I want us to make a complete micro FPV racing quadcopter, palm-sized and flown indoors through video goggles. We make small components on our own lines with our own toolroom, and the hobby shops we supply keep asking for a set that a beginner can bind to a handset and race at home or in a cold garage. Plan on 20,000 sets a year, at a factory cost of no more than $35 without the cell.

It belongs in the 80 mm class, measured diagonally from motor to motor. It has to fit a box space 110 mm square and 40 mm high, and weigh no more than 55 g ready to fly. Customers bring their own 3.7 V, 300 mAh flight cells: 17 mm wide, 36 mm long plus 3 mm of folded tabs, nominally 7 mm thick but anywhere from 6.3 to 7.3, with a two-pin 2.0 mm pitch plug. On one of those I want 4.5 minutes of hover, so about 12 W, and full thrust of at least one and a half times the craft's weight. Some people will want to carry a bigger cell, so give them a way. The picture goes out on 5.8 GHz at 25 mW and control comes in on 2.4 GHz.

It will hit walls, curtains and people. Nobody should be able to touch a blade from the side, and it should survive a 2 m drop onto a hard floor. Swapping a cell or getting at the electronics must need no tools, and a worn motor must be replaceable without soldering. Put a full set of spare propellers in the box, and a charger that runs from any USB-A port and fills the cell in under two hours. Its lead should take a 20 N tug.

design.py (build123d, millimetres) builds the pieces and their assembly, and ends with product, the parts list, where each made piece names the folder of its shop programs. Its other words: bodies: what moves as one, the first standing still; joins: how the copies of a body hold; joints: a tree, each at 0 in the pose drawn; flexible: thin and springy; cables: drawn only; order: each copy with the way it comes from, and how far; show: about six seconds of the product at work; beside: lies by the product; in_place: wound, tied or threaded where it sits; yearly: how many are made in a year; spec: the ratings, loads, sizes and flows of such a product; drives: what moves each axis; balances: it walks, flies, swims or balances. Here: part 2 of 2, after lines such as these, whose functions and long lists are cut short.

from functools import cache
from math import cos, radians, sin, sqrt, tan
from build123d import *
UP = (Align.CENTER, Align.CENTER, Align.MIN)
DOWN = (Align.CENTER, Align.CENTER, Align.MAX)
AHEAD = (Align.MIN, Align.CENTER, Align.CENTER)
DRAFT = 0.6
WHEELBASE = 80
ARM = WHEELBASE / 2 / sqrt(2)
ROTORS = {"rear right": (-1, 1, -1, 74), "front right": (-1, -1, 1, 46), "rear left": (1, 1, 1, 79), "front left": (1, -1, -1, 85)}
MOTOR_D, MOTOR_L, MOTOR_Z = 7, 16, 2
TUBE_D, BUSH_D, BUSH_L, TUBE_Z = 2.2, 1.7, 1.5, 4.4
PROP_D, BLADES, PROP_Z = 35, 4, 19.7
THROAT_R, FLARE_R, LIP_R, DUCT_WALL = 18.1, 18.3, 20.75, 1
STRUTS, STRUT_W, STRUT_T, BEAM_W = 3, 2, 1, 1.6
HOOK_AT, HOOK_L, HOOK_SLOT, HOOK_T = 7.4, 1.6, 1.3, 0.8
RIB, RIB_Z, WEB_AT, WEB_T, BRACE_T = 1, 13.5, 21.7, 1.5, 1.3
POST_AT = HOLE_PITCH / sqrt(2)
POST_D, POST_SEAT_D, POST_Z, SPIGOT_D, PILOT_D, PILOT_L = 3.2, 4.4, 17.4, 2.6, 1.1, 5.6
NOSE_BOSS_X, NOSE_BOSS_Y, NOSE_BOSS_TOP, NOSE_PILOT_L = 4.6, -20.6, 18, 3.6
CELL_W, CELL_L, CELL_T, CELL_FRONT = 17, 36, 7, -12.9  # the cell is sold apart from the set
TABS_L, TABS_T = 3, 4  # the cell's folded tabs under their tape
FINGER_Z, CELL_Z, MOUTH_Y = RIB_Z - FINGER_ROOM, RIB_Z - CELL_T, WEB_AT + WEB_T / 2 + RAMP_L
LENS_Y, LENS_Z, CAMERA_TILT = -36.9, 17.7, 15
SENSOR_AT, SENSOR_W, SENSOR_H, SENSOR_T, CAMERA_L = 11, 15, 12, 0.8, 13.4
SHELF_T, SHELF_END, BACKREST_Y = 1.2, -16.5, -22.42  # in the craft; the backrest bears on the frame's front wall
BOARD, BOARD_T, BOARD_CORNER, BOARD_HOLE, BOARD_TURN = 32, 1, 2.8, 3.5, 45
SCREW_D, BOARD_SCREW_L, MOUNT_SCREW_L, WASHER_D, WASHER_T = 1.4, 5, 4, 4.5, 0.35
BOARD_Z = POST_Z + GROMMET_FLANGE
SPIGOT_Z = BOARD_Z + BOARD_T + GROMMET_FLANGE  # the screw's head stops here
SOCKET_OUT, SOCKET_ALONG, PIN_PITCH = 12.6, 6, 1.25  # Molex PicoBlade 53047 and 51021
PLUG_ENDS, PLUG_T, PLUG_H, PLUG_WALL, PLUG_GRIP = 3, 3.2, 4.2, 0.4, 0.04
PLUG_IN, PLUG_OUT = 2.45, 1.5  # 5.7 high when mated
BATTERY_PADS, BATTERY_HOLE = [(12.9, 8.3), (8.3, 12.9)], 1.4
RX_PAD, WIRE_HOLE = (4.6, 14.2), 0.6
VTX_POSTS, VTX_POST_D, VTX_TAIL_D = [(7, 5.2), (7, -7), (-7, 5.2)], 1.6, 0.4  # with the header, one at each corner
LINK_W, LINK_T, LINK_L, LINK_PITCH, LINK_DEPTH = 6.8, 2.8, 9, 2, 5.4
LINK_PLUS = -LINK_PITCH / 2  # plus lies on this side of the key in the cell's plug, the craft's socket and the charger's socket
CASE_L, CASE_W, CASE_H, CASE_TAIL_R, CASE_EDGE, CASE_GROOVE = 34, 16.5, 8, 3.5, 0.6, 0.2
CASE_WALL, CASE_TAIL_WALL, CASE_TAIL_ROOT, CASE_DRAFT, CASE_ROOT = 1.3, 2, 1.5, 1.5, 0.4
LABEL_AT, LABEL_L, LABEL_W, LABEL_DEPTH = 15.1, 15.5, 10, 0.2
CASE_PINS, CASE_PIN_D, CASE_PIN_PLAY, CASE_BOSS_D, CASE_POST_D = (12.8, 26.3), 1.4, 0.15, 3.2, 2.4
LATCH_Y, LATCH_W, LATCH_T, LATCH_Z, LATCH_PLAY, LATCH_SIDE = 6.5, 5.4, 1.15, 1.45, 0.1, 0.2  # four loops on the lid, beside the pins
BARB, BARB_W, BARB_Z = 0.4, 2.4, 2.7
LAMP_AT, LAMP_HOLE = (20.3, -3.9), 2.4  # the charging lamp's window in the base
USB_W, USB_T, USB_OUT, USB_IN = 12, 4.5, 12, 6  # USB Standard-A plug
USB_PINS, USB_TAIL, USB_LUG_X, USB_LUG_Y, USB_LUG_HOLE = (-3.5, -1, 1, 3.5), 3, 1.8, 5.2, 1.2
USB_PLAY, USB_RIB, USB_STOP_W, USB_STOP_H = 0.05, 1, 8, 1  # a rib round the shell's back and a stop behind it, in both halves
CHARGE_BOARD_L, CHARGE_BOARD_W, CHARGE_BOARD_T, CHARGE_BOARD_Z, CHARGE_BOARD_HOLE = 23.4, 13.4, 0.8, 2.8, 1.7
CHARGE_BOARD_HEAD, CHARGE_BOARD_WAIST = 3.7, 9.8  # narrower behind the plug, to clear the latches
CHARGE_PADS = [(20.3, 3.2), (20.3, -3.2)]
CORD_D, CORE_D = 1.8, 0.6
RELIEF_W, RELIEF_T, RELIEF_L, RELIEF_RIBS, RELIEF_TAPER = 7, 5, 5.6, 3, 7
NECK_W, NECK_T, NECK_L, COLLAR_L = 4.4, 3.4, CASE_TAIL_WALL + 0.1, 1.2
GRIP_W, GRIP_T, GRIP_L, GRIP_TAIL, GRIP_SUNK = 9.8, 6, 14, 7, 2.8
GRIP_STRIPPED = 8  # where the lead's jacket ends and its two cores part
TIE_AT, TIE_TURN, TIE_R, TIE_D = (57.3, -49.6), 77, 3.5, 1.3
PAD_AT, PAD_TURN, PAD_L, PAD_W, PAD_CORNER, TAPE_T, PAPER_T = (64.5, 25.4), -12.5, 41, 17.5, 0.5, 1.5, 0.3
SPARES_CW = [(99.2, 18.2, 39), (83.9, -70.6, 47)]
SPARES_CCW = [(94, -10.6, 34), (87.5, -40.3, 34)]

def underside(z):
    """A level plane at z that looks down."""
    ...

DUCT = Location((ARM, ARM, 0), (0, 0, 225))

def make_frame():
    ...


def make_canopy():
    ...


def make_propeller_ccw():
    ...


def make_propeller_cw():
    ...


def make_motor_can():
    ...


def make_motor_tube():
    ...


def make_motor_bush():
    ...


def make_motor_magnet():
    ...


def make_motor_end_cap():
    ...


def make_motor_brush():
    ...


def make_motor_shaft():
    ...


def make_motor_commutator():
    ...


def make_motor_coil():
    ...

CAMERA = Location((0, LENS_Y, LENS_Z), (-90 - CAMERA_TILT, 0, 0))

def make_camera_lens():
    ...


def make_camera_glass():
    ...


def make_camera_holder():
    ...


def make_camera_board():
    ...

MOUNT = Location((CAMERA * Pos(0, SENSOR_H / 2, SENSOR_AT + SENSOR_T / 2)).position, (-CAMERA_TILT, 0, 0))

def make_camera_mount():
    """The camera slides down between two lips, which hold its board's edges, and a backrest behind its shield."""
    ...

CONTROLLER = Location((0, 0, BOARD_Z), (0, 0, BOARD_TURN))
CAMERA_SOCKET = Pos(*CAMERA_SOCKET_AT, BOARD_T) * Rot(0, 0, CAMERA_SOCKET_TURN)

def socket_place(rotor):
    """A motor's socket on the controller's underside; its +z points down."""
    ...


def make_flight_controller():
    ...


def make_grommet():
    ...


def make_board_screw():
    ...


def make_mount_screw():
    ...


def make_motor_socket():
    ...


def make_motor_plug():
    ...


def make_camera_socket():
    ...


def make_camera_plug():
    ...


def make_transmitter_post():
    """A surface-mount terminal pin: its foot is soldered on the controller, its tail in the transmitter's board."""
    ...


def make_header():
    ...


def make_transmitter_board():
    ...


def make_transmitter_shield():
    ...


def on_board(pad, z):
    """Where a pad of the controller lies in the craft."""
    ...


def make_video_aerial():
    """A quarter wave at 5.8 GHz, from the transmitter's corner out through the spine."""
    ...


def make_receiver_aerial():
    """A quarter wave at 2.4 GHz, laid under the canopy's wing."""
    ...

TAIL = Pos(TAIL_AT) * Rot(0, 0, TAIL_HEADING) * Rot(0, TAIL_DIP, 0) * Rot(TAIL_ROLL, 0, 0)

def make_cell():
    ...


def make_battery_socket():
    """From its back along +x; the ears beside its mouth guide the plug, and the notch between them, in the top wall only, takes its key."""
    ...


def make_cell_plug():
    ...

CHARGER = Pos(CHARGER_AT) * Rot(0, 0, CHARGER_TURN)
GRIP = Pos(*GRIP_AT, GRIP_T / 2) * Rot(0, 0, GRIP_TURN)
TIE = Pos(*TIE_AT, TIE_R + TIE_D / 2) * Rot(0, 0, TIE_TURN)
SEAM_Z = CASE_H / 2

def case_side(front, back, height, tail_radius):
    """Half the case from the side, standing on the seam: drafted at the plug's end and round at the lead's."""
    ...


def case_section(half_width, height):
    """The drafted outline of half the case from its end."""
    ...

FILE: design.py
def case_half():
    """The upper half of the case as a solid, with bevelled edges and a groove along the seam."""
    with BuildPart() as half:
        extrude(case_side(0, CASE_L, SEAM_Z, CASE_TAIL_R), CASE_W, both=True)
        with BuildSketch(Plane.YZ):
            Polygon(*case_section(CASE_W / 2, SEAM_Z), align=None)
        extrude(amount=CASE_L, mode=Mode.INTERSECT)
        flanks = half.faces().filter_by(lambda face: abs(face.normal_at().Y) > 0.9)
        chamfer([edge for edge in flanks.edges() if edge.center().Z > SEAM_Z + 0.01], CASE_EDGE)
        chamfer(half.faces().sort_by(Axis.Z)[0].edges().filter_by(Axis.X), CASE_GROOVE)
    return half.part


def case_room():
    """The hollow in the upper half, less the rib that grips the USB plug's back and the stop behind it."""
    depth = SEAM_Z - CASE_WALL
    with BuildPart() as room:
        extrude(case_side(CASE_WALL, CASE_L - CASE_TAIL_WALL, depth, CASE_TAIL_ROOT), CASE_W, both=True)
        with BuildSketch(Plane.YZ) as section:
            Polygon(*case_section(CASE_W / 2 - CASE_WALL, depth), align=None)
            fillet(section.vertices().group_by(Axis.Y)[-1], CASE_ROOT)
        extrude(amount=CASE_L, mode=Mode.INTERSECT)
        with Locations((USB_IN - USB_PLAY, 0, SEAM_Z)):
            Box(USB_RIB, CASE_W, depth, align=(Align.MAX, Align.CENTER, Align.MIN), mode=Mode.SUBTRACT)
        with Locations((USB_IN - USB_PLAY, 0, SEAM_Z + USB_T / 2 - USB_STOP_H)):
            Box(USB_RIB + 2 * USB_PLAY, USB_STOP_W, depth, align=(Align.MIN, Align.CENTER, Align.MIN), mode=Mode.SUBTRACT)
    return room.part


def turned_down(shape):
    """A shape of the upper half, mirrored about the seam."""
    return shape.mirror(Plane.XY.offset(SEAM_Z))


def case_openings():
    """The USB plug's seat, through the end wall and the rib, and the window for the strain relief's neck."""
    with BuildPart() as openings:
        with Locations((-1, 0, SEAM_Z)):
            Box(USB_IN + USB_PLAY + 1, USB_W + 2 * USB_PLAY, USB_T + USB_PLAY, align=AHEAD)
        with Locations((CASE_L - NECK_L - 1, 0, SEAM_Z)):
            Box(NECK_L + 2, NECK_W, NECK_T, align=AHEAD)
    return openings.part


def barb_holes():
    tip, wall = LATCH_Y - BARB, CASE_W / 2 - CASE_WALL
    with BuildPart() as holes:
        with Locations(*[(x, side * (tip + wall) / 2) for x in CASE_PINS for side in (1, -1)]):
            Box(BARB_W, wall - tip, BARB_Z, align=UP)
    return holes.part


def latch_eyes():
    """The opening in each loop, which takes a barb."""
    with BuildPart() as eyes:
        with Locations(*[(x, side * (LATCH_Y - LATCH_T / 2), SEAM_Z) for x in CASE_PINS for side in (1, -1)]):
            Box(BARB_W + 2 * LATCH_SIDE, LATCH_T + 0.2, SEAM_Z - BARB_Z + LATCH_PLAY, align=DOWN)
    return eyes.part


@cache
def make_charger_base():
    with BuildPart() as base:
        add(turned_down(case_half()))
        add(turned_down(case_room()), mode=Mode.SUBTRACT)
        # Four ramped barbs, each over a hole in the floor through which its underside is moulded
        tip, wall = LATCH_Y - BARB, CASE_W / 2 - CASE_WALL / 2
        with BuildSketch(*[Plane.YZ.offset(x) for x in CASE_PINS]):
            Polygon((tip, BARB_Z), (wall, BARB_Z), (wall, SEAM_Z), (tip + 0.6, SEAM_Z), (tip, BARB_Z + 0.2), align=None)
            mirror(about=Plane.YZ)
        extrude(amount=BARB_W / 2, both=True)
        add(barb_holes(), mode=Mode.SUBTRACT)
        with Locations(*[(x, 0, CASE_WALL) for x in CASE_PINS]):
            Cone(CASE_BOSS_D / 2, CASE_BOSS_D / 2 - 0.05, CHARGE_BOARD_Z - CASE_WALL, align=UP)
        with Locations(*[(x, 0, CHARGE_BOARD_Z) for x in CASE_PINS]):
            CounterSinkHole(CASE_PIN_D / 2, CASE_PIN_D / 2 + 0.2, CHARGE_BOARD_Z - 0.9, 90)
        with Locations((*LAMP_AT, CASE_WALL)):
            Hole(LAMP_HOLE / 2, CASE_WALL)
        add(case_openings(), mode=Mode.SUBTRACT)
    return base.part


def lid_outside():
    """The solid upper half with the recess for a label."""
    with BuildPart() as half:
        add(case_half())
        with BuildSketch(underside(CASE_H)):
            with Locations((LABEL_AT, 0)):
                RectangleRounded(LABEL_L, LABEL_W, 1.5)
        extrude(amount=LABEL_DEPTH, mode=Mode.SUBTRACT)
    return half.part


@cache
def make_charger_lid():
    board_top = CHARGE_BOARD_Z + CHARGE_BOARD_T
    with BuildPart() as lid:
        add(lid_outside())
        add(case_room(), mode=Mode.SUBTRACT)
        # Two posts hold the board down; their pins locate it and the base
        with Locations(*[(x, 0, board_top) for x in CASE_PINS]):
            Cone(CASE_POST_D / 2 - 0.06, CASE_POST_D / 2, CASE_H - CASE_WALL - board_top, align=UP)
            Cylinder((CASE_PIN_D - CASE_PIN_PLAY) / 2, board_top - CASE_WALL, align=DOWN)
        chamfer(lid.edges().group_by(Axis.Z)[0], 0.25)
        with BuildSketch(underside(CASE_H - CASE_WALL + CASE_ROOT)):
            with Locations(*[(x, side * (LATCH_Y - LATCH_T / 2)) for x in CASE_PINS for side in (1, -1)]):
                Rectangle(LATCH_W, LATCH_T)
        extrude(amount=CASE_H - CASE_WALL + CASE_ROOT - LATCH_Z, taper=DRAFT)
        add(latch_eyes(), mode=Mode.SUBTRACT)
        add(case_openings(), mode=Mode.SUBTRACT)
    return lid.part


def make_charger_board():
    with BuildPart() as board:
        with BuildSketch():
            Rectangle(CHARGE_BOARD_L, CHARGE_BOARD_WAIST, align=(Align.MIN, Align.CENTER))
            Rectangle(CHARGE_BOARD_HEAD, CHARGE_BOARD_W, align=(Align.MIN, Align.CENTER))
            with Locations(*[(x - USB_IN, 0) for x in CASE_PINS]):
                Circle(CHARGE_BOARD_HOLE / 2, mode=Mode.SUBTRACT)
            with Locations(*CHARGE_PADS):
                Circle(WIRE_HOLE / 2, mode=Mode.SUBTRACT)
            with Locations((USB_LUG_X, USB_LUG_Y), (USB_LUG_X, -USB_LUG_Y)):
                Circle(USB_LUG_HOLE / 2, mode=Mode.SUBTRACT)
        extrude(amount=CHARGE_BOARD_T)
    return board.part


def make_usb_plug():
    """The steel shell, its four solder tails and its two lugs, which go through the board; about the plug's middle plane."""
    tail_z = CHARGE_BOARD_Z + CHARGE_BOARD_T - SEAM_Z
    with BuildPart() as plug:
        with BuildSketch(Plane.YZ.offset(-USB_OUT)):
            RectangleRounded(USB_W, USB_T, 0.5)
        extrude(amount=USB_OUT + USB_IN)
        with Locations((-USB_OUT, 0, 0)):
            Box(USB_OUT + USB_IN - 0.3, USB_W - 0.6, USB_T - 0.6, align=AHEAD, mode=Mode.SUBTRACT)
        with Locations((6.2 - USB_OUT, 0, 0)):
            with GridLocations(0, 6, 1, 2):
                Box(2, 2.5, USB_T, mode=Mode.SUBTRACT)  # latch windows
        with BuildSketch(underside(USB_T / 2)):
            with BuildLine():
                Polyline((-USB_OUT, 0), (-10, 0), (-10.3, -0.9), (-8, -0.9), (-8.2, 0), (-2.5, 0), (-2.7, -0.9), (0.5, -0.9))
            trace(line_width=0.12)
        extrude(amount=0.1, mode=Mode.SUBTRACT)  # dovetail seam
        with Locations(*[(1.6 - USB_OUT, side * (USB_W / 2 + 0.45), 0) for side in (1, -1)]):
            Sphere(0.65, mode=Mode.SUBTRACT)  # dimples that stake the shell on the tongue
        with Locations(*[(USB_IN, y, tail_z) for y in USB_PINS]):
            Box(USB_TAIL, 0.7, 0.3, align=(Align.MIN, Align.CENTER, Align.MIN))
        with Locations(*[(USB_IN, side * USB_LUG_Y, tail_z) for side in (1, -1)]):
            Box(USB_LUG_X + 0.5, 0.3, 2, align=(Align.MIN, Align.CENTER, Align.MIN))
            with Locations((USB_LUG_X, 0, 0)):
                Box(1, 0.3, CHARGE_BOARD_T + 0.6, align=DOWN)
    return plug.part


def make_usb_tongue():
    with BuildPart() as tongue:
        with Locations((0.2 - USB_OUT, 0, USB_T / 2 - 0.3)):
            Box(USB_OUT + USB_IN - 0.5, USB_W - 0.6, 1.85, align=(Align.MIN, Align.CENTER, Align.MAX))
        with Locations((8.7 - USB_OUT, 0, 0)):
            Box(USB_OUT + USB_IN - 9, USB_W - 0.6, USB_T - 0.6, align=AHEAD)
    return tongue.part


def ribbed_tail(width, thick, length, ribs):
    """A tapered, ribbed sleeve along +x, as on both ends of the charging lead."""
    pitch = length / (ribs - 0.35)
    with BuildPart() as tail:
        with BuildSketch(Plane.YZ):
            RectangleRounded(width, thick, 1.2)
        extrude(amount=length, taper=RELIEF_TAPER)
        with BuildSketch(*[Plane.YZ.offset(pitch * (k + 0.65)) for k in range(ribs - 1)]):
            Rectangle(width, thick)
            RectangleRounded(width - 2.4, thick - 1.8, 0.8, mode=Mode.SUBTRACT)
        extrude(amount=pitch * 0.35, mode=Mode.SUBTRACT)
    return tail.part


def cord_length(start, end):
    """A straight length of the charging lead along x."""
    with BuildPart() as cord:
        with BuildSketch(Plane.YZ.offset(start)):
            Circle(CORD_D / 2)
        extrude(amount=end - start)
    return cord.part


def relief_outside():
    with BuildPart() as relief:
        add(ribbed_tail(RELIEF_W, RELIEF_T, RELIEF_L, RELIEF_RIBS))
        with Locations((-NECK_L, 0, 0)):
            Box(NECK_L, NECK_W, NECK_T, align=AHEAD)
            Box(COLLAR_L, RELIEF_W, NECK_T, align=(Align.MAX, Align.CENTER, Align.CENTER))
    return relief.part


@cache
def make_strain_relief():
    """From the case's outer face; it is moulded on the lead and fuses with its TPE jacket, and neck and collar lock it in the end wall."""
    with BuildPart() as relief:
        add(relief_outside())
        add(cord_length(-NECK_L - COLLAR_L, RELIEF_L), mode=Mode.SUBTRACT)
    return relief.part


def grip_outside():
    with BuildPart() as grip:
        with BuildSketch(Plane.YZ.offset(-GRIP_L)) as section:
            half, lean = GRIP_W / 2, GRIP_T / 2 * tan(radians(2))
            Polygon((half, 0), (half - lean, GRIP_T / 2), (lean - half, GRIP_T / 2), (-half, 0), (lean - half, -GRIP_T / 2), (half - lean, -GRIP_T / 2), align=None)
            fillet([v for v in section.vertices() if abs(v.Y) > 1], 1)
        extrude(amount=GRIP_L)
        add(Location((-GRIP_L, 0, 0), (0, 0, 180)) * ribbed_tail(RELIEF_W, RELIEF_T, GRIP_TAIL, RELIEF_RIBS))
    return grip.part


def core_ends(pole):
    """A core in the grip: where it leaves the jacket, and where it is crimped in the socket's back."""
    return Vector(-GRIP_STRIPPED, -pole * (CORD_D - CORE_D) / 3, 0), Vector(-GRIP_SUNK, pole * LINK_PLUS, 0)


def grip_insert(length):
    """The lead's end as it lies in the grip: the charging socket, the two cores that are crimped in it, and so much of the jacket."""
    with BuildPart() as insert:
        add(Pos(-GRIP_SUNK, 0, 0) * make_battery_socket())
        add(cord_length(-GRIP_STRIPPED - length, -GRIP_STRIPPED))
        for pole in (1, -1):
            start, end = core_ends(pole)
            with BuildSketch(Plane.YZ.offset(start.X)):
                with Locations((start.Y, 0)):
                    Circle(CORE_D / 2)
            extrude(amount=(end - start).length, dir=end - start)
    return insert.part


@cache
def make_socket_grip():
    """From its front face; moulded over the charging socket's back, the cores and the lead's jacket."""
    with BuildPart() as grip:
        add(grip_outside())
        add(grip_insert(GRIP_L + GRIP_TAIL), mode=Mode.SUBTRACT)
    return grip.part


def make_twist_tie():
    """Two turns about the bundled lead, which runs along x, and a free end."""
    with BuildPart() as tie:
        with BuildLine() as turns:
            Helix(TIE_D + 0.2, 2 * (TIE_D + 0.2), TIE_R, center=(-TIE_D, 0, 0), direction=(1, 0, 0))
        start, end = turns.line @ 0, turns.line @ 1
        with BuildSketch(Plane(start, z_dir=turns.line % 0)):
            Circle(TIE_D / 2)
        sweep(path=turns.line, is_frenet=True)
        with Locations(end):
            Sphere(TIE_D * 0.7)
        with BuildSketch(Plane(end, z_dir=(0.6, 0.45, 0.66))):
            Circle(TIE_D / 2)
        extrude(amount=7.5)
    return tie.part


def pad_layer(thickness):
    with BuildPart() as layer:
        with BuildSketch():
            RectangleRounded(PAD_L, PAD_W, PAD_CORNER)
        extrude(amount=thickness)
    return layer.part


def make_hook_tape():
    return pad_layer(TAPE_T)


def make_loop_tape():
    return pad_layer(TAPE_T)


def make_release_paper():
    return pad_layer(PAPER_T)


PAD = Pos(PAD_AT) * Rot(0, 0, PAD_TURN)


def motor_place(rotor):
    sx, sy, _, _ = ROTORS[rotor]
    return Pos(sx * ARM, sy * ARM, MOTOR_Z)


def propeller_places(turning):
    return [Location((sx * ARM, sy * ARM, PROP_Z), (0, 0, angle)) for sx, sy, way, angle in ROTORS.values() if way == turning]


if __name__ == "__main__":
    motors = [motor_place(rotor) for rotor in ROTORS]
    sockets = [CONTROLLER * socket_place(rotor) for rotor in ROTORS]
    posts = [Rot(0, 0, 90 * k) * Pos(POST_AT, 0, POST_Z) for k in range(4)]
    can, tube, bush, magnet, end_cap, brush = make_motor_can(), make_motor_tube(), make_motor_bush(), make_motor_magnet(), make_motor_end_cap(), make_motor_brush()
    shaft, commutator, coil = make_motor_shaft(), make_motor_commutator(), make_motor_coil()
    propeller_cw, propeller_ccw, paper = make_propeller_cw(), make_propeller_ccw(), make_release_paper()
    grommet, board_screw, mount_screw, motor_socket, motor_plug = make_grommet(), make_board_screw(), make_mount_screw(), make_motor_socket(), make_motor_plug()
    transmitter_post = make_transmitter_post()
    assembly = Compound(children=[
        Location() * make_frame(),  # Frame-1
        Location() * make_canopy(),  # Canopy-1
        *[place * can for place in motors],  # Motor can
        *[place * tube for place in motors],  # Motor tube
        *[place * Pos(0, 0, z) * bush for place in motors for z in (TUBE_Z, MOTOR_L - BUSH_L)],  # Motor bush
        *[place * magnet for place in motors],  # Motor magnet
        *[place * end_cap for place in motors],  # Motor end cap
        *[place * Rot(0, 0, turn) * brush for place in motors for turn in (0, 180)],  # Motor brush
        *[place * shaft for place in motors],  # Motor shaft
        *[place * commutator for place in motors],  # Motor commutator
        *[place * coil for place in motors],  # Motor coil
        *[place * propeller_cw for place in propeller_places(-1) + [Location((x, y, 0), (0, 0, a)) for x, y, a in SPARES_CW]],  # Propeller CW
        *[place * propeller_ccw for place in propeller_places(1) + [Location((x, y, 0), (0, 0, a)) for x, y, a in SPARES_CCW]],  # Propeller CCW
        CONTROLLER * make_flight_controller(),  # Flight controller-1
        *[place * grommet for place in posts],  # Grommet
        *[place * Pos(0, 0, SPIGOT_Z - POST_Z) * board_screw for place in posts],  # Board screw
        *[place * motor_socket for place in sockets],  # Motor socket
        *[place * motor_plug for place in sockets],  # Motor plug
        CONTROLLER * CAMERA_SOCKET * make_camera_socket(),  # Camera socket-1
        CONTROLLER * CAMERA_SOCKET * make_camera_plug(),  # Camera plug-1
        CONTROLLER * make_header(),  # Header-1
        *[CONTROLLER * Pos(*at, BOARD_T) * transmitter_post for at in VTX_POSTS],  # Transmitter post
        CONTROLLER * make_transmitter_board(),  # Transmitter board-1
        CONTROLLER * make_transmitter_shield(),  # Transmitter shield-1
        Location() * make_video_aerial(),  # Video aerial-1
        Location() * make_receiver_aerial(),  # Receiver aerial-1
        MOUNT * make_camera_mount(),  # Camera mount-1
        *[Location((side * NOSE_BOSS_X, NOSE_BOSS_Y, RIB_Z - SHELF_T), (180, 0, 0)) * mount_screw for side in (1, -1)],  # Mount screw
        CAMERA * make_camera_board(),  # Camera board-1
        CAMERA * make_camera_holder(),  # Camera holder-1
        CAMERA * make_camera_lens(),  # Camera lens-1
        CAMERA * make_camera_glass(),  # Camera glass-1
        Pos(0, CELL_FRONT, CELL_Z) * make_cell(),  # Cell-1
        TAIL * make_battery_socket(),  # Battery socket-1
        TAIL * make_cell_plug(),  # Cell plug-1
        CHARGER * make_charger_base(),  # Charger base-1
        CHARGER * make_charger_lid(),  # Charger lid-1
        CHARGER * Pos(USB_IN, 0, CHARGE_BOARD_Z) * make_charger_board(),  # Charger board-1
        CHARGER * Pos(0, 0, SEAM_Z) * make_usb_plug(),  # USB plug-1
        CHARGER * Pos(0, 0, SEAM_Z) * make_usb_tongue(),  # USB tongue-1
        CHARGER * Pos(CASE_L, 0, SEAM_Z) * make_strain_relief(),  # Strain relief-1
        GRIP * make_socket_grip(),  # Socket grip-1
        GRIP * Pos(-GRIP_SUNK, 0, 0) * make_battery_socket(),  # Battery socket-2
        TIE * make_twist_tie(),  # Twist tie-1
        *[PAD * Pos(0, 0, z) * paper for z in (0, PAPER_T + 2 * TAPE_T)],  # Release paper
        PAD * Pos(0, 0, PAPER_T) * make_hook_tape(),  # Hook tape-1
        PAD * Pos(0, 0, PAPER_T + TAPE_T) * make_loop_tape(),  # Loop tape-1
    ])


# ---------------------------------------------------------------- leads

NORTH, RISE, FALL = Vector(0, 1, 0), Vector(0, 0, 1), Vector(0, 0, -1)


def lead(diameter, finish, points):
    """A lead through points; a point is a place, or a place and the way that the lead runs there."""
    places = [Vector(p[0] if isinstance(p, list) else p) for p in points]
    ways = [Vector(p[1]) if isinstance(p, list) else (places[k] - places[k - 1]).normalized() + (places[k + 1] - places[k]).normalized() for k, p in enumerate(points)]
    return {"d": diameter, "finish": finish, "through": [["frame", [round(v, 2) for v in at], [round(v, 3) for v in way.normalized()]] for at, way in zip(places, ways)]}


def seen_from(place, at, way):
    """A point and a way that are given in a part's own coordinates."""
    start = (place * Pos(at)).position
    return [start, (place * Pos(Vector(at) + Vector(way))).position - start]


def motor_lead(rotor, pole):
    """From the end cap through the socket's floor, up the leg, through the hook and along the beam to the plug."""
    sx, sy, turning, _ = ROTORS[rotor]
    window, beside = Vector(0.5, sin(radians(60)), 0), Vector(-sin(radians(60)), 0.5, 0) * (0.28 * pole)
    along, level = BEAM_W / 2 + HOOK_SLOT / 2 + 0.3 * pole, RIB_Z + HOOK_T + 0.3
    plug_u, plug_v, plug_z = WHEELBASE / 2 - SOCKET_OUT, SOCKET_ALONG + pole * PIN_PITCH / 2, BOARD_Z - PLUG_H - PLUG_OUT
    route = [(window * 2.2 + beside + (0, 0, MOTOR_Z), FALL), (window * 3.85 + beside + (0, 0, MOTOR_Z - 1.65), window), (window * 5.5 + beside + (0, 0, MOTOR_Z), RISE),
             ((3.2 - 0.3 * pole, 4 + 0.2 * pole, 8.5), (0.1, -0.15, 1)), ((4.6, along + 0.6, level - 1.5), (0.45, -0.35, 0.8)), ((HOOK_AT, along, level), (1, 0, 0)),
             ((THROAT_R + 0.5, along, level), (1, 0, 0)), ((plug_u - 4.6, (along + plug_v) / 2 + 0.6, plug_z - 1.1), (0.7, 0.6, -0.4)),
             ((plug_u - 1.9, plug_v, plug_z - 1.9), (1, 0, 0)), ((plug_u, plug_v, plug_z), RISE)]
    points = [[Vector(v.X * sx, v.Y * sy, v.Z) for v in seen_from(DUCT, at, way)] for at, way in route]
    return lead(0.5, {(-1, -1): "red", (-1, 1): "blue", (1, 1): "white", (1, -1): "black"}[turning, pole] + " plastic", points)


def battery_lead(pad, pole):
    root = on_board(pad, BOARD_T)
    return lead(1.2, POLES[pole], [[root, RISE], [root + (0, 3.9, 3.9), NORTH], [(1.6 + pole * 1.2, 30, 22.6 - pole * 0.5), (-0.1, 1, -0.25)],
                                   seen_from(TAIL, (0, pole * LINK_PLUS, 0), (1, 0, 0))])


def cell_lead(pole):
    mouth, centre, bend = LINK_L + 1, -4.8, 4.8 + pole * LINK_PLUS
    return lead(1.2, POLES[pole], [[(5.6 + pole * 1.2, CELL_FRONT + CELL_L + TABS_L, CELL_Z + CELL_T / 2), NORTH], [(7.6 + pole * 0.7, 32, 10.6 + pole * 0.6), (0.1, 1, 0.1)],
                                   seen_from(TAIL, (mouth - 7, centre - bend, 0), (1, 0, 0)), seen_from(TAIL, (mouth, centre - bend, 0), (1, 0, 0)),
                                   seen_from(TAIL, (mouth + bend, centre, 0), (0, 1, 0)), seen_from(TAIL, (mouth, centre + bend, 0), (-1, 0, 0))])


def camera_lead(k, finish):
    """From the back of the camera's board, over the front wall and the screw, and down into the plug."""
    x = (k - 1) * PIN_PITCH
    end = (CONTROLLER * CAMERA_SOCKET * Pos(x, 0, PLUG_H + PLUG_OUT)).position
    return lead(CORE_D, finish, [seen_from(CAMERA, (x, -4, SENSOR_AT + SENSOR_T + 0.3), (0, -1, 0)), [(x, -21.6, 23), (0, 0.6, 0.8)],
                                 [end + (0, -2, 2), NORTH], [end, FALL]])


def charging_core(pad, pole):
    return lead(CORE_D, POLES[pole], [seen_from(CHARGER, (USB_IN + pad[0], pad[1], CHARGE_BOARD_Z + CHARGE_BOARD_T), RISE),
                                      seen_from(CHARGER, (USB_IN + pad[0] + 1.7, pad[1] * 0.7, SEAM_Z + 1.5), (1, -0.7 * pole, 0)),
                                      seen_from(CHARGER, (CORD_START, 0.35 * pole, SEAM_Z), (1, 0, 0))])


def socket_core(pole):
    start, end = core_ends(pole)
    return lead(CORE_D, POLES[pole], [seen_from(GRIP, at, end - start) for at in (start, end)])


def in_tie(place, way):
    """One of the seven strands under the twist tie: six round one in the middle."""
    spread = CORD_D if place else 0
    return seen_from(TIE, (0, spread * cos(radians(60 * place)), spread * sin(radians(60 * place))), (way, 0, 0))


POLES = {1: "red plastic", -1: "black plastic"}
CORD_START = CASE_L - NECK_L - COLLAR_L
CHARGING_LEAD = [
    seen_from(CHARGER, (CORD_START, 0, SEAM_Z), (1, 0, 0)), seen_from(CHARGER, (CASE_L + RELIEF_L, 0, SEAM_Z), (1, 0, 0)), (42, -62, 2.8), (51, -57, 3), in_tie(6, 1),
    (55, -37, 5.5), (54, -22, 7.6), (56, -12, 9), (61.5, -8, 9.4), (67, -13.5, 9.4), (68.5, -26.5, 8.4), (63, -40, 6.4), in_tie(2, -1),
    (52.5, -61, 5), (47, -72, 4), (47, -81.5, 3.4), (53.5, -86, 2.9), (60.5, -81.5, 2.8), (61.5, -69, 2.8), in_tie(3, 1),
    (65, -39.5, 3.4), (70, -26, 4.4), (72.5, -14, 6.8), (68.5, -7, 7.3), (61.5, -9, 7.3), (58, -19, 7), (57.5, -34.5, 6), in_tie(1, -1),
    (50, -61.5, 3.4), (44.5, -72, 1.4), (45, -82, 1), (52, -86.5, 1), (58.5, -80.5, 1), (58.5, -66, 1), in_tie(4, 1),
    (63, -39, 3.6), (67.5, -29, 6.9), (68, -19, 7.3), (62, -14, 9), (57, -21, 9), (58.5, -37, 5), in_tie(0, -1),
    (51.5, -60, 1.6), (45.5, -70, 2.8), (46, -78, 2.6), (52.5, -80.5, 2.8), (56.5, -71, 2.8), in_tie(5, 1),
    (60.5, -36, 2), seen_from(GRIP, (-GRIP_L - GRIP_TAIL, 0, 0), (1, 0, 0)), seen_from(GRIP, (-GRIP_STRIPPED, 0, 0), (1, 0, 0)),
]


def copies(piece, numbers):
    return [f"{piece}-{k}" for k in numbers]


def stator(k):
    return [f"Motor {part}-{k}" for part in ("can", "tube", "magnet", "end cap")] + copies("Motor bush", (2 * k - 1, 2 * k)) + copies("Motor brush", (2 * k - 1, 2 * k))


def armature(k):
    return [f"Motor {part}-{k}" for part in ("shaft", "commutator", "coil")]


FOUR = range(1, 5)
NUMBERED = list(enumerate(ROTORS, 1))
FITTED = {1: "Propeller CW-1", 2: "Propeller CCW-1", 3: "Propeller CCW-2", 4: "Propeller CW-2"}
SPARES = copies("Propeller CW", (3, 4)) + copies("Propeller CCW", (3, 4))
CAMERA_PARTS = ["Camera board-1", "Camera holder-1", "Camera lens-1", "Camera glass-1"]
CHARGER_PARTS = ["Charger base-1", "Socket grip-1", "Battery socket-2", "Twist tie-1"]
VTX_POST_PARTS = copies("Transmitter post", (1, 2, 3))
PAD_PARTS = ["Release paper-1", "Hook tape-1", "Loop tape-1", "Release paper-2"]
TAIL_WAY = list(seen_from(TAIL, (0, 0, 0), (1, 0, 0))[1])


def spin(rear, front, seconds):
    return {"move": {name: way * (rear if sy > 0 else front) for name, (_, sy, way, _) in ROTORS.items()}, "seconds": seconds, "steady": True}


ORANGE, WHITE, BLACK = "#ff6a22 plastic", "#f1eeec plastic", "black plastic"
MOTOR = "coreless brushed motor 716, 3.7 V, 17000 rpm/V, 0.8 mm shaft"
CAMERA_UNIT = "FPV camera 600 TVL, 1/4 inch CMOS, 5 V"
TRANSMITTER = "video transmitter module 5.8 GHz, 25 mW, 40 channels, 5 V, with wire antenna"
USB = "USB-A plug for a board's edge, with two through-hole shell lugs"

product = {
    "name": "Warlark-80 micro FPV quadcopter",
    "yearly": 20000,
    "pieces": {
        "Frame": {"folder": "frame", "material": "PP", "finish": WHITE},  # impact copolymer of PP, for crashes in the cold
        "Canopy": {"folder": "canopy", "material": "PP", "finish": ORANGE},  # impact copolymer of PP
        "Propeller CW": {"folder": "propeller_cw", "material": "PA6", "finish": "#ff7d30 plastic"},
        "Propeller CCW": {"folder": "propeller_ccw", "material": "PA6", "finish": "#ff7d30 plastic"},
        "Camera mount": {"folder": "camera_mount", "material": "ABS", "finish": WHITE},
        "Flight controller": {"folder": "flight_controller", "material": "FR4", "finish": "green plastic"},
        "Charger base": {"folder": "charger_base", "material": "ABS", "finish": BLACK},
        "Charger lid": {"folder": "charger_lid", "material": "ABS", "finish": BLACK},
        "Charger board": {"folder": "charger_board", "material": "FR4", "finish": "green plastic"},
        "Strain relief": {"folder": "strain_relief", "material": "TPE", "finish": "black rubber"},
        "Socket grip": {"folder": "socket_grip", "material": "TPE", "finish": "black rubber"},
        "Hook tape": {"folder": "hook_tape", "material": "fabric", "finish": "black fabric"},
        "Loop tape": {"folder": "loop_tape", "material": "fabric", "finish": "black fabric"},
        "Release paper": {"folder": "release_paper", "material": "card", "finish": "white paper"},
        "Motor can": {"bought": MOTOR, "material": "steel", "finish": "nickel", "grams": 0.9},
        "Motor tube": {"bought": MOTOR, "material": "brass", "finish": "brass", "grams": 0.12},
        "Motor bush": {"bought": MOTOR, "material": "sintered bronze", "finish": "bronze", "grams": 0.02},
        "Motor magnet": {"bought": MOTOR, "material": "neodymium", "finish": "dark grey paint", "grams": 0.9},
        "Motor end cap": {"bought": MOTOR, "material": "PBT-GF30", "finish": BLACK, "grams": 0.06},
        "Motor brush": {"bought": MOTOR, "material": "phosphor bronze", "finish": "gold", "grams": 0.002},
        "Motor shaft": {"bought": MOTOR, "material": "stainless steel 420", "finish": "stainless steel", "grams": 0.08},
        "Motor commutator": {"bought": MOTOR, "material": "copper", "finish": "gold", "grams": 0.06},
        "Motor coil": {"bought": MOTOR, "material": "copper", "finish": "copper", "grams": 0.38},
        "Motor socket": {"bought": "Molex PicoBlade 53047-0210 socket", "material": "PA6", "finish": WHITE, "grams": 0.08},
        "Motor plug": {"bought": "Molex PicoBlade 51021-0200 plug", "material": "PA6", "finish": WHITE, "grams": 0.05},
        "Camera socket": {"bought": "Molex PicoBlade 53047-0310 socket", "material": "PA6", "finish": WHITE, "grams": 0.11},
        "Camera plug": {"bought": "Molex PicoBlade 51021-0300 plug", "material": "PA6", "finish": WHITE, "grams": 0.07},
        "Grommet": {"bought": "silicone damping grommet for a 3.5 mm hole", "material": "silicone", "finish": "#3070c0 rubber", "grams": 0.04},
        "Board screw": {"bought": "washer-head screw for plastics 1.4 x 5, cross recess", "material": "steel", "finish": "zinc steel", "grams": 0.12,
                        "threads": [{"male": True, "d": SCREW_D, "pitch": -0.45, "from": [0, 0, 0], "to": [0, 0, -BOARD_SCREW_L]}]},
        "Mount screw": {"bought": "TAPPING 1.4x4"},
        "Header": {"bought": "pin header 1 x 4, 1.27 mm pitch", "material": "brass", "finish": BLACK, "grams": 0.08},
        "Transmitter post": {"bought": "surface-mount terminal pin 1.6 x 2.5, tail 0.4", "material": "brass", "finish": "gold", "grams": 0.045},
        "Transmitter board": {"bought": TRANSMITTER, "material": "FR4", "finish": "#1c3f8c plastic", "grams": 0.9},

        "Transmitter shield": {"bought": TRANSMITTER, "material": "nickel silver", "finish": "nickel", "grams": 0.5},
        "Video aerial": {"bought": TRANSMITTER, "material": "copper", "finish": WHITE, "grams": 0.03, "flexible": True},
        "Receiver aerial": {"bought": "wire antenna 2.4 GHz", "material": "copper", "finish": "grey plastic", "grams": 0.04, "flexible": True},
        "Camera board": {"bought": CAMERA_UNIT, "material": "FR4", "finish": "#3a3a34 plastic", "grams": 1.2},
        "Camera holder": {"bought": CAMERA_UNIT, "material": "ABS", "finish": BLACK, "grams": 0.4},
        "Camera lens": {"bought": CAMERA_UNIT, "material": "aluminium", "finish": BLACK, "grams": 1.3},
        "Camera glass": {"bought": CAMERA_UNIT, "material": "glass", "finish": "#55565a paint", "grams": 0.1},
        "Cell": {"bought": "LiPo flight cell 701736, 3.7 V 300 mAh, 30C steady (9 A) and 60C in bursts (18 A)", "material": "aluminium", "finish": "aluminium", "grams": 8},
        "Cell plug": {"bought": "Molex 51005-0200 plug", "material": "PA6", "finish": WHITE, "grams": 0.12},
        "Battery socket": {"bought": "Molex 51006-0200 socket", "material": "PA6", "finish": WHITE, "grams": 0.18},
        "USB plug": {"bought": USB, "material": "steel", "finish": "nickel", "grams": 1.3},
        "Twist tie": {"bought": "coated wire twist tie", "material": "steel", "finish": BLACK, "grams": 0.15},
        "USB tongue": {"bought": USB, "material": "PBT-GF30", "finish": WHITE, "grams": 0.7},
    },
    "bodies": {"frame": ["Frame-1"], **{f"{name} rotor": armature(k) + [FITTED[k]] for k, name in NUMBERED}},
    "joints": [{"name": name, "type": "hinge", "on": "frame", "moves": f"{name} rotor", "at": [sx * ARM, sy * ARM, PROP_Z], "axis": [0, 0, 1]} for name, (sx, sy, _, _) in ROTORS.items()],
    # Direct drive, 1 ohm and 0.56 mN m an ampere. Hover: 0.5 mN m, 1 A, 22,000 rpm. Full throttle: 0.85 mN m, 1.6 A, 29,000 rpm and 19 g of thrust.
    # 2 mN m at stall; the speed is the motor's rated limit. Each motor turns one way only
    "drives": [{"joint": name, "by": [f"Motor can-{k}", f"Motor shaft-{k}"], "rated": 0.0005, "peak": 0.002, "speed": 300000, "brake": False} for k, name in NUMBERED],
    "balances": True,
    "joins": [
        *[[f"Motor can-{k}", "Frame-1", "press"] for k in FOUR],
        *[[FITTED[k], f"Motor shaft-{k}", "press"] for k in FOUR],
        *[[f"Motor socket-{k}", "Flight controller-1", "solder"] for k in FOUR],
        *[[f"Motor plug-{k}", f"Motor socket-{k}", "press"] for k in FOUR],  # friction-locked plugs that pull out by hand
        ["Camera socket-1", "Flight controller-1", "solder"], ["Camera plug-1", "Camera socket-1", "press"],
        *[[post, board, "solder"] for post in VTX_POST_PARTS for board in ("Flight controller-1", "Transmitter board-1")],
        ["Header-1", "Flight controller-1", "solder"], ["Transmitter board-1", "Header-1", "solder"], ["Transmitter shield-1", "Transmitter board-1", "solder"],
        ["Video aerial-1", "Transmitter board-1", "solder"], ["Receiver aerial-1", "Flight controller-1", "solder"],
        ["Camera board-1", "Camera mount-1", "glue"], ["Canopy-1", "Frame-1", "snap"],
        ["Cell-1", "Frame-1", "clamp"],  # the four fingers press it against the bars; the pad can be stuck across their undersides for a larger cell
        ["Cell plug-1", "Battery socket-1", "press"],  # held by its contacts, and pulled to switch off
        ["USB tongue-1", "USB plug-1", "press"], ["USB plug-1", "Charger board-1", "solder"],
        ["Charger lid-1", "Charger base-1", "snap"], ["Socket grip-1", "Battery socket-2", "overmould"],
        ["Release paper-1", "Hook tape-1", "glue"], ["Release paper-2", "Loop tape-1", "glue"],  # the papers peel off the tapes' adhesive
        ["Loop tape-1", "Hook tape-1", "rests"],  # the hooks catch in the loops
    ],
    "beside": SPARES + CHARGER_PARTS + PAD_PARTS,
    # Cell rail, 3.7 V: cell, its plug (the only switch), battery leads, controller J1. 3.3 A in a hover, 7 A at full throttle, and at most 15 A
    #   for the twentieth of a second in which the rotors spool up; the cell gives 9 A steadily and 18 A in bursts. As a flight cell it has no cut-out,
    # which would drop the craft, and the charger ends at 4.2 V.
    #   The plugs are those of the cells and motors sold for such craft, which run them over their catalogue current for a flight's few minutes.
    #   It feeds the four motors through sockets J2 to J5 and their lead pairs; transistors Q1 to Q4 switch the low side. The processor
    #   turns them off on disarming or loss of the link, and pull-down resistors hold them off in reset. There are no brakes or encoders.
    # 5 V rail, 0.35 A, from the step-up converter: display chip, camera (plug in socket J6: 5 V, ground, video) and transmitter (header J7).
    # 3.3 V rail, 0.1 A, from a low-dropout regulator on the cell, or on the service socket: processor, gyroscope and receiver.
    #   A TVS array at the service socket clamps its two data lines and its 5 V.
    # Charger: USB 5 V in, 4.2 V and 0.25 A out through the two-core lead to its socket.
    "cables": [
        *[motor_lead(rotor, pole) for rotor in ROTORS for pole in POLES],
        *[battery_lead(pad, pole) for pad, pole in zip(BATTERY_PADS, POLES)],
        *[cell_lead(pole) for pole in POLES],
        *[camera_lead(k, finish) for k, finish in enumerate(("red plastic", "black plastic", "yellow plastic"))],
        *[charging_core(pad, pole) for pad, pole in zip(CHARGE_PADS, POLES)],
        lead(CORD_D, "black rubber", CHARGING_LEAD),
        *[socket_core(pole) for pole in POLES],
    ],
    "order": [
        {"put": ["Frame-1"]},
        *[{"put": stator(k) + armature(k), "from": [0, 0, 1], "travel": 30} for k in FOUR],
        {"group": "controller", "steps": [
            {"put": ["Flight controller-1"]},
            {"put": copies("Motor socket", FOUR), "from": [0, 0, -1], "travel": 10},
            {"put": ["Header-1", "Camera socket-1", *VTX_POST_PARTS], "from": [0, 0, 1], "travel": 10},
            {"put": ["Transmitter board-1", "Transmitter shield-1", "Video aerial-1"], "from": [0, 0, 1], "travel": 10},
            {"put": ["Receiver aerial-1"], "from": [0, 0, 1], "travel": 15},
            {"put": copies("Grommet", FOUR), "from": [0, 0, 1], "travel": 10}]},  # squeezed through the board's holes
        {"put": ["@controller"], "from": [0, 0, 1], "travel": 30},
        {"put": copies("Board screw", FOUR), "from": [0, 0, 1], "travel": 20},
        {"put": copies("Motor plug", FOUR), "from": [0, 0, -1], "travel": 22},
        {"group": "nose", "steps": [{"put": ["Camera mount-1"]}, {"put": CAMERA_PARTS, "from": [0, sin(radians(CAMERA_TILT)), cos(radians(CAMERA_TILT))], "travel": 20}]},
        {"put": ["@nose"], "from": [0, 0, -1], "travel": 30},
        {"put": copies("Mount screw", (1, 2)), "from": [0, 0, -1], "travel": 20},
        {"put": ["Camera plug-1"], "from": [0, 0, 1], "travel": 15},
        {"put": ["Battery socket-1"], "from": [0, 1, 0], "travel": 20},  # it comes with the controller, and hangs on its two leads
        {"put": ["Canopy-1"], "from": [0, 0, 1], "travel": 25},  # the aerial goes through its hole, the notches run down the pegs, and the flaps click over the teeth
        {"put": list(FITTED.values()), "from": [0, 0, 1], "travel": 15},
        {"put": ["Cell-1"], "from": [0, 1, 0], "travel": 65},
        {"put": ["Cell plug-1"], "from": TAIL_WAY, "travel": 15},
        {"put": ["Charger base-1"], "from": [0, 0, 1], "travel": 15},
        {"group": "charging circuit", "steps": [{"put": ["Charger board-1"]}, {"put": ["USB plug-1", "USB tongue-1"], "from": [0, 0, 1], "travel": 10}]},
        {"put": ["@charging circuit"], "from": [0, 0, 1], "travel": 15},
        {"put": ["Strain relief-1"], "from": [0, 0, 1], "travel": 15},  # it comes moulded on the lead, whose cores are soldered in the board
        {"put": ["Charger lid-1"], "from": [0, 0, 1], "travel": 15},
        {"group": "charging socket", "steps": [{"put": ["Battery socket-2"]}, {"put": ["Socket grip-1"], "from": list(seen_from(GRIP, (0, 0, 0), (-1, 0, 0))[1]), "travel": 10}]},
        {"put": ["@charging socket"], "from": [0, 0, 1], "travel": 15},
        {"put": ["Twist tie-1"], "in_place": "wound"},
        *[{"put": [layer], "from": [0, 0, 1], "travel": 10} for layer in PAD_PARTS],
        {"put": SPARES, "from": [0, 0, 1], "travel": 15},
    ],
    "show": [spin(180, 180, 1), spin(1080, 1080, 1.5), spin(2340, 1800, 1.5), spin(3060, 3060, 1.5), spin(3240, 3240, 1)],
    "spec": {"grams": 46, "volts": 3.7, "watts": 12, "run_hours": 0.075},
}
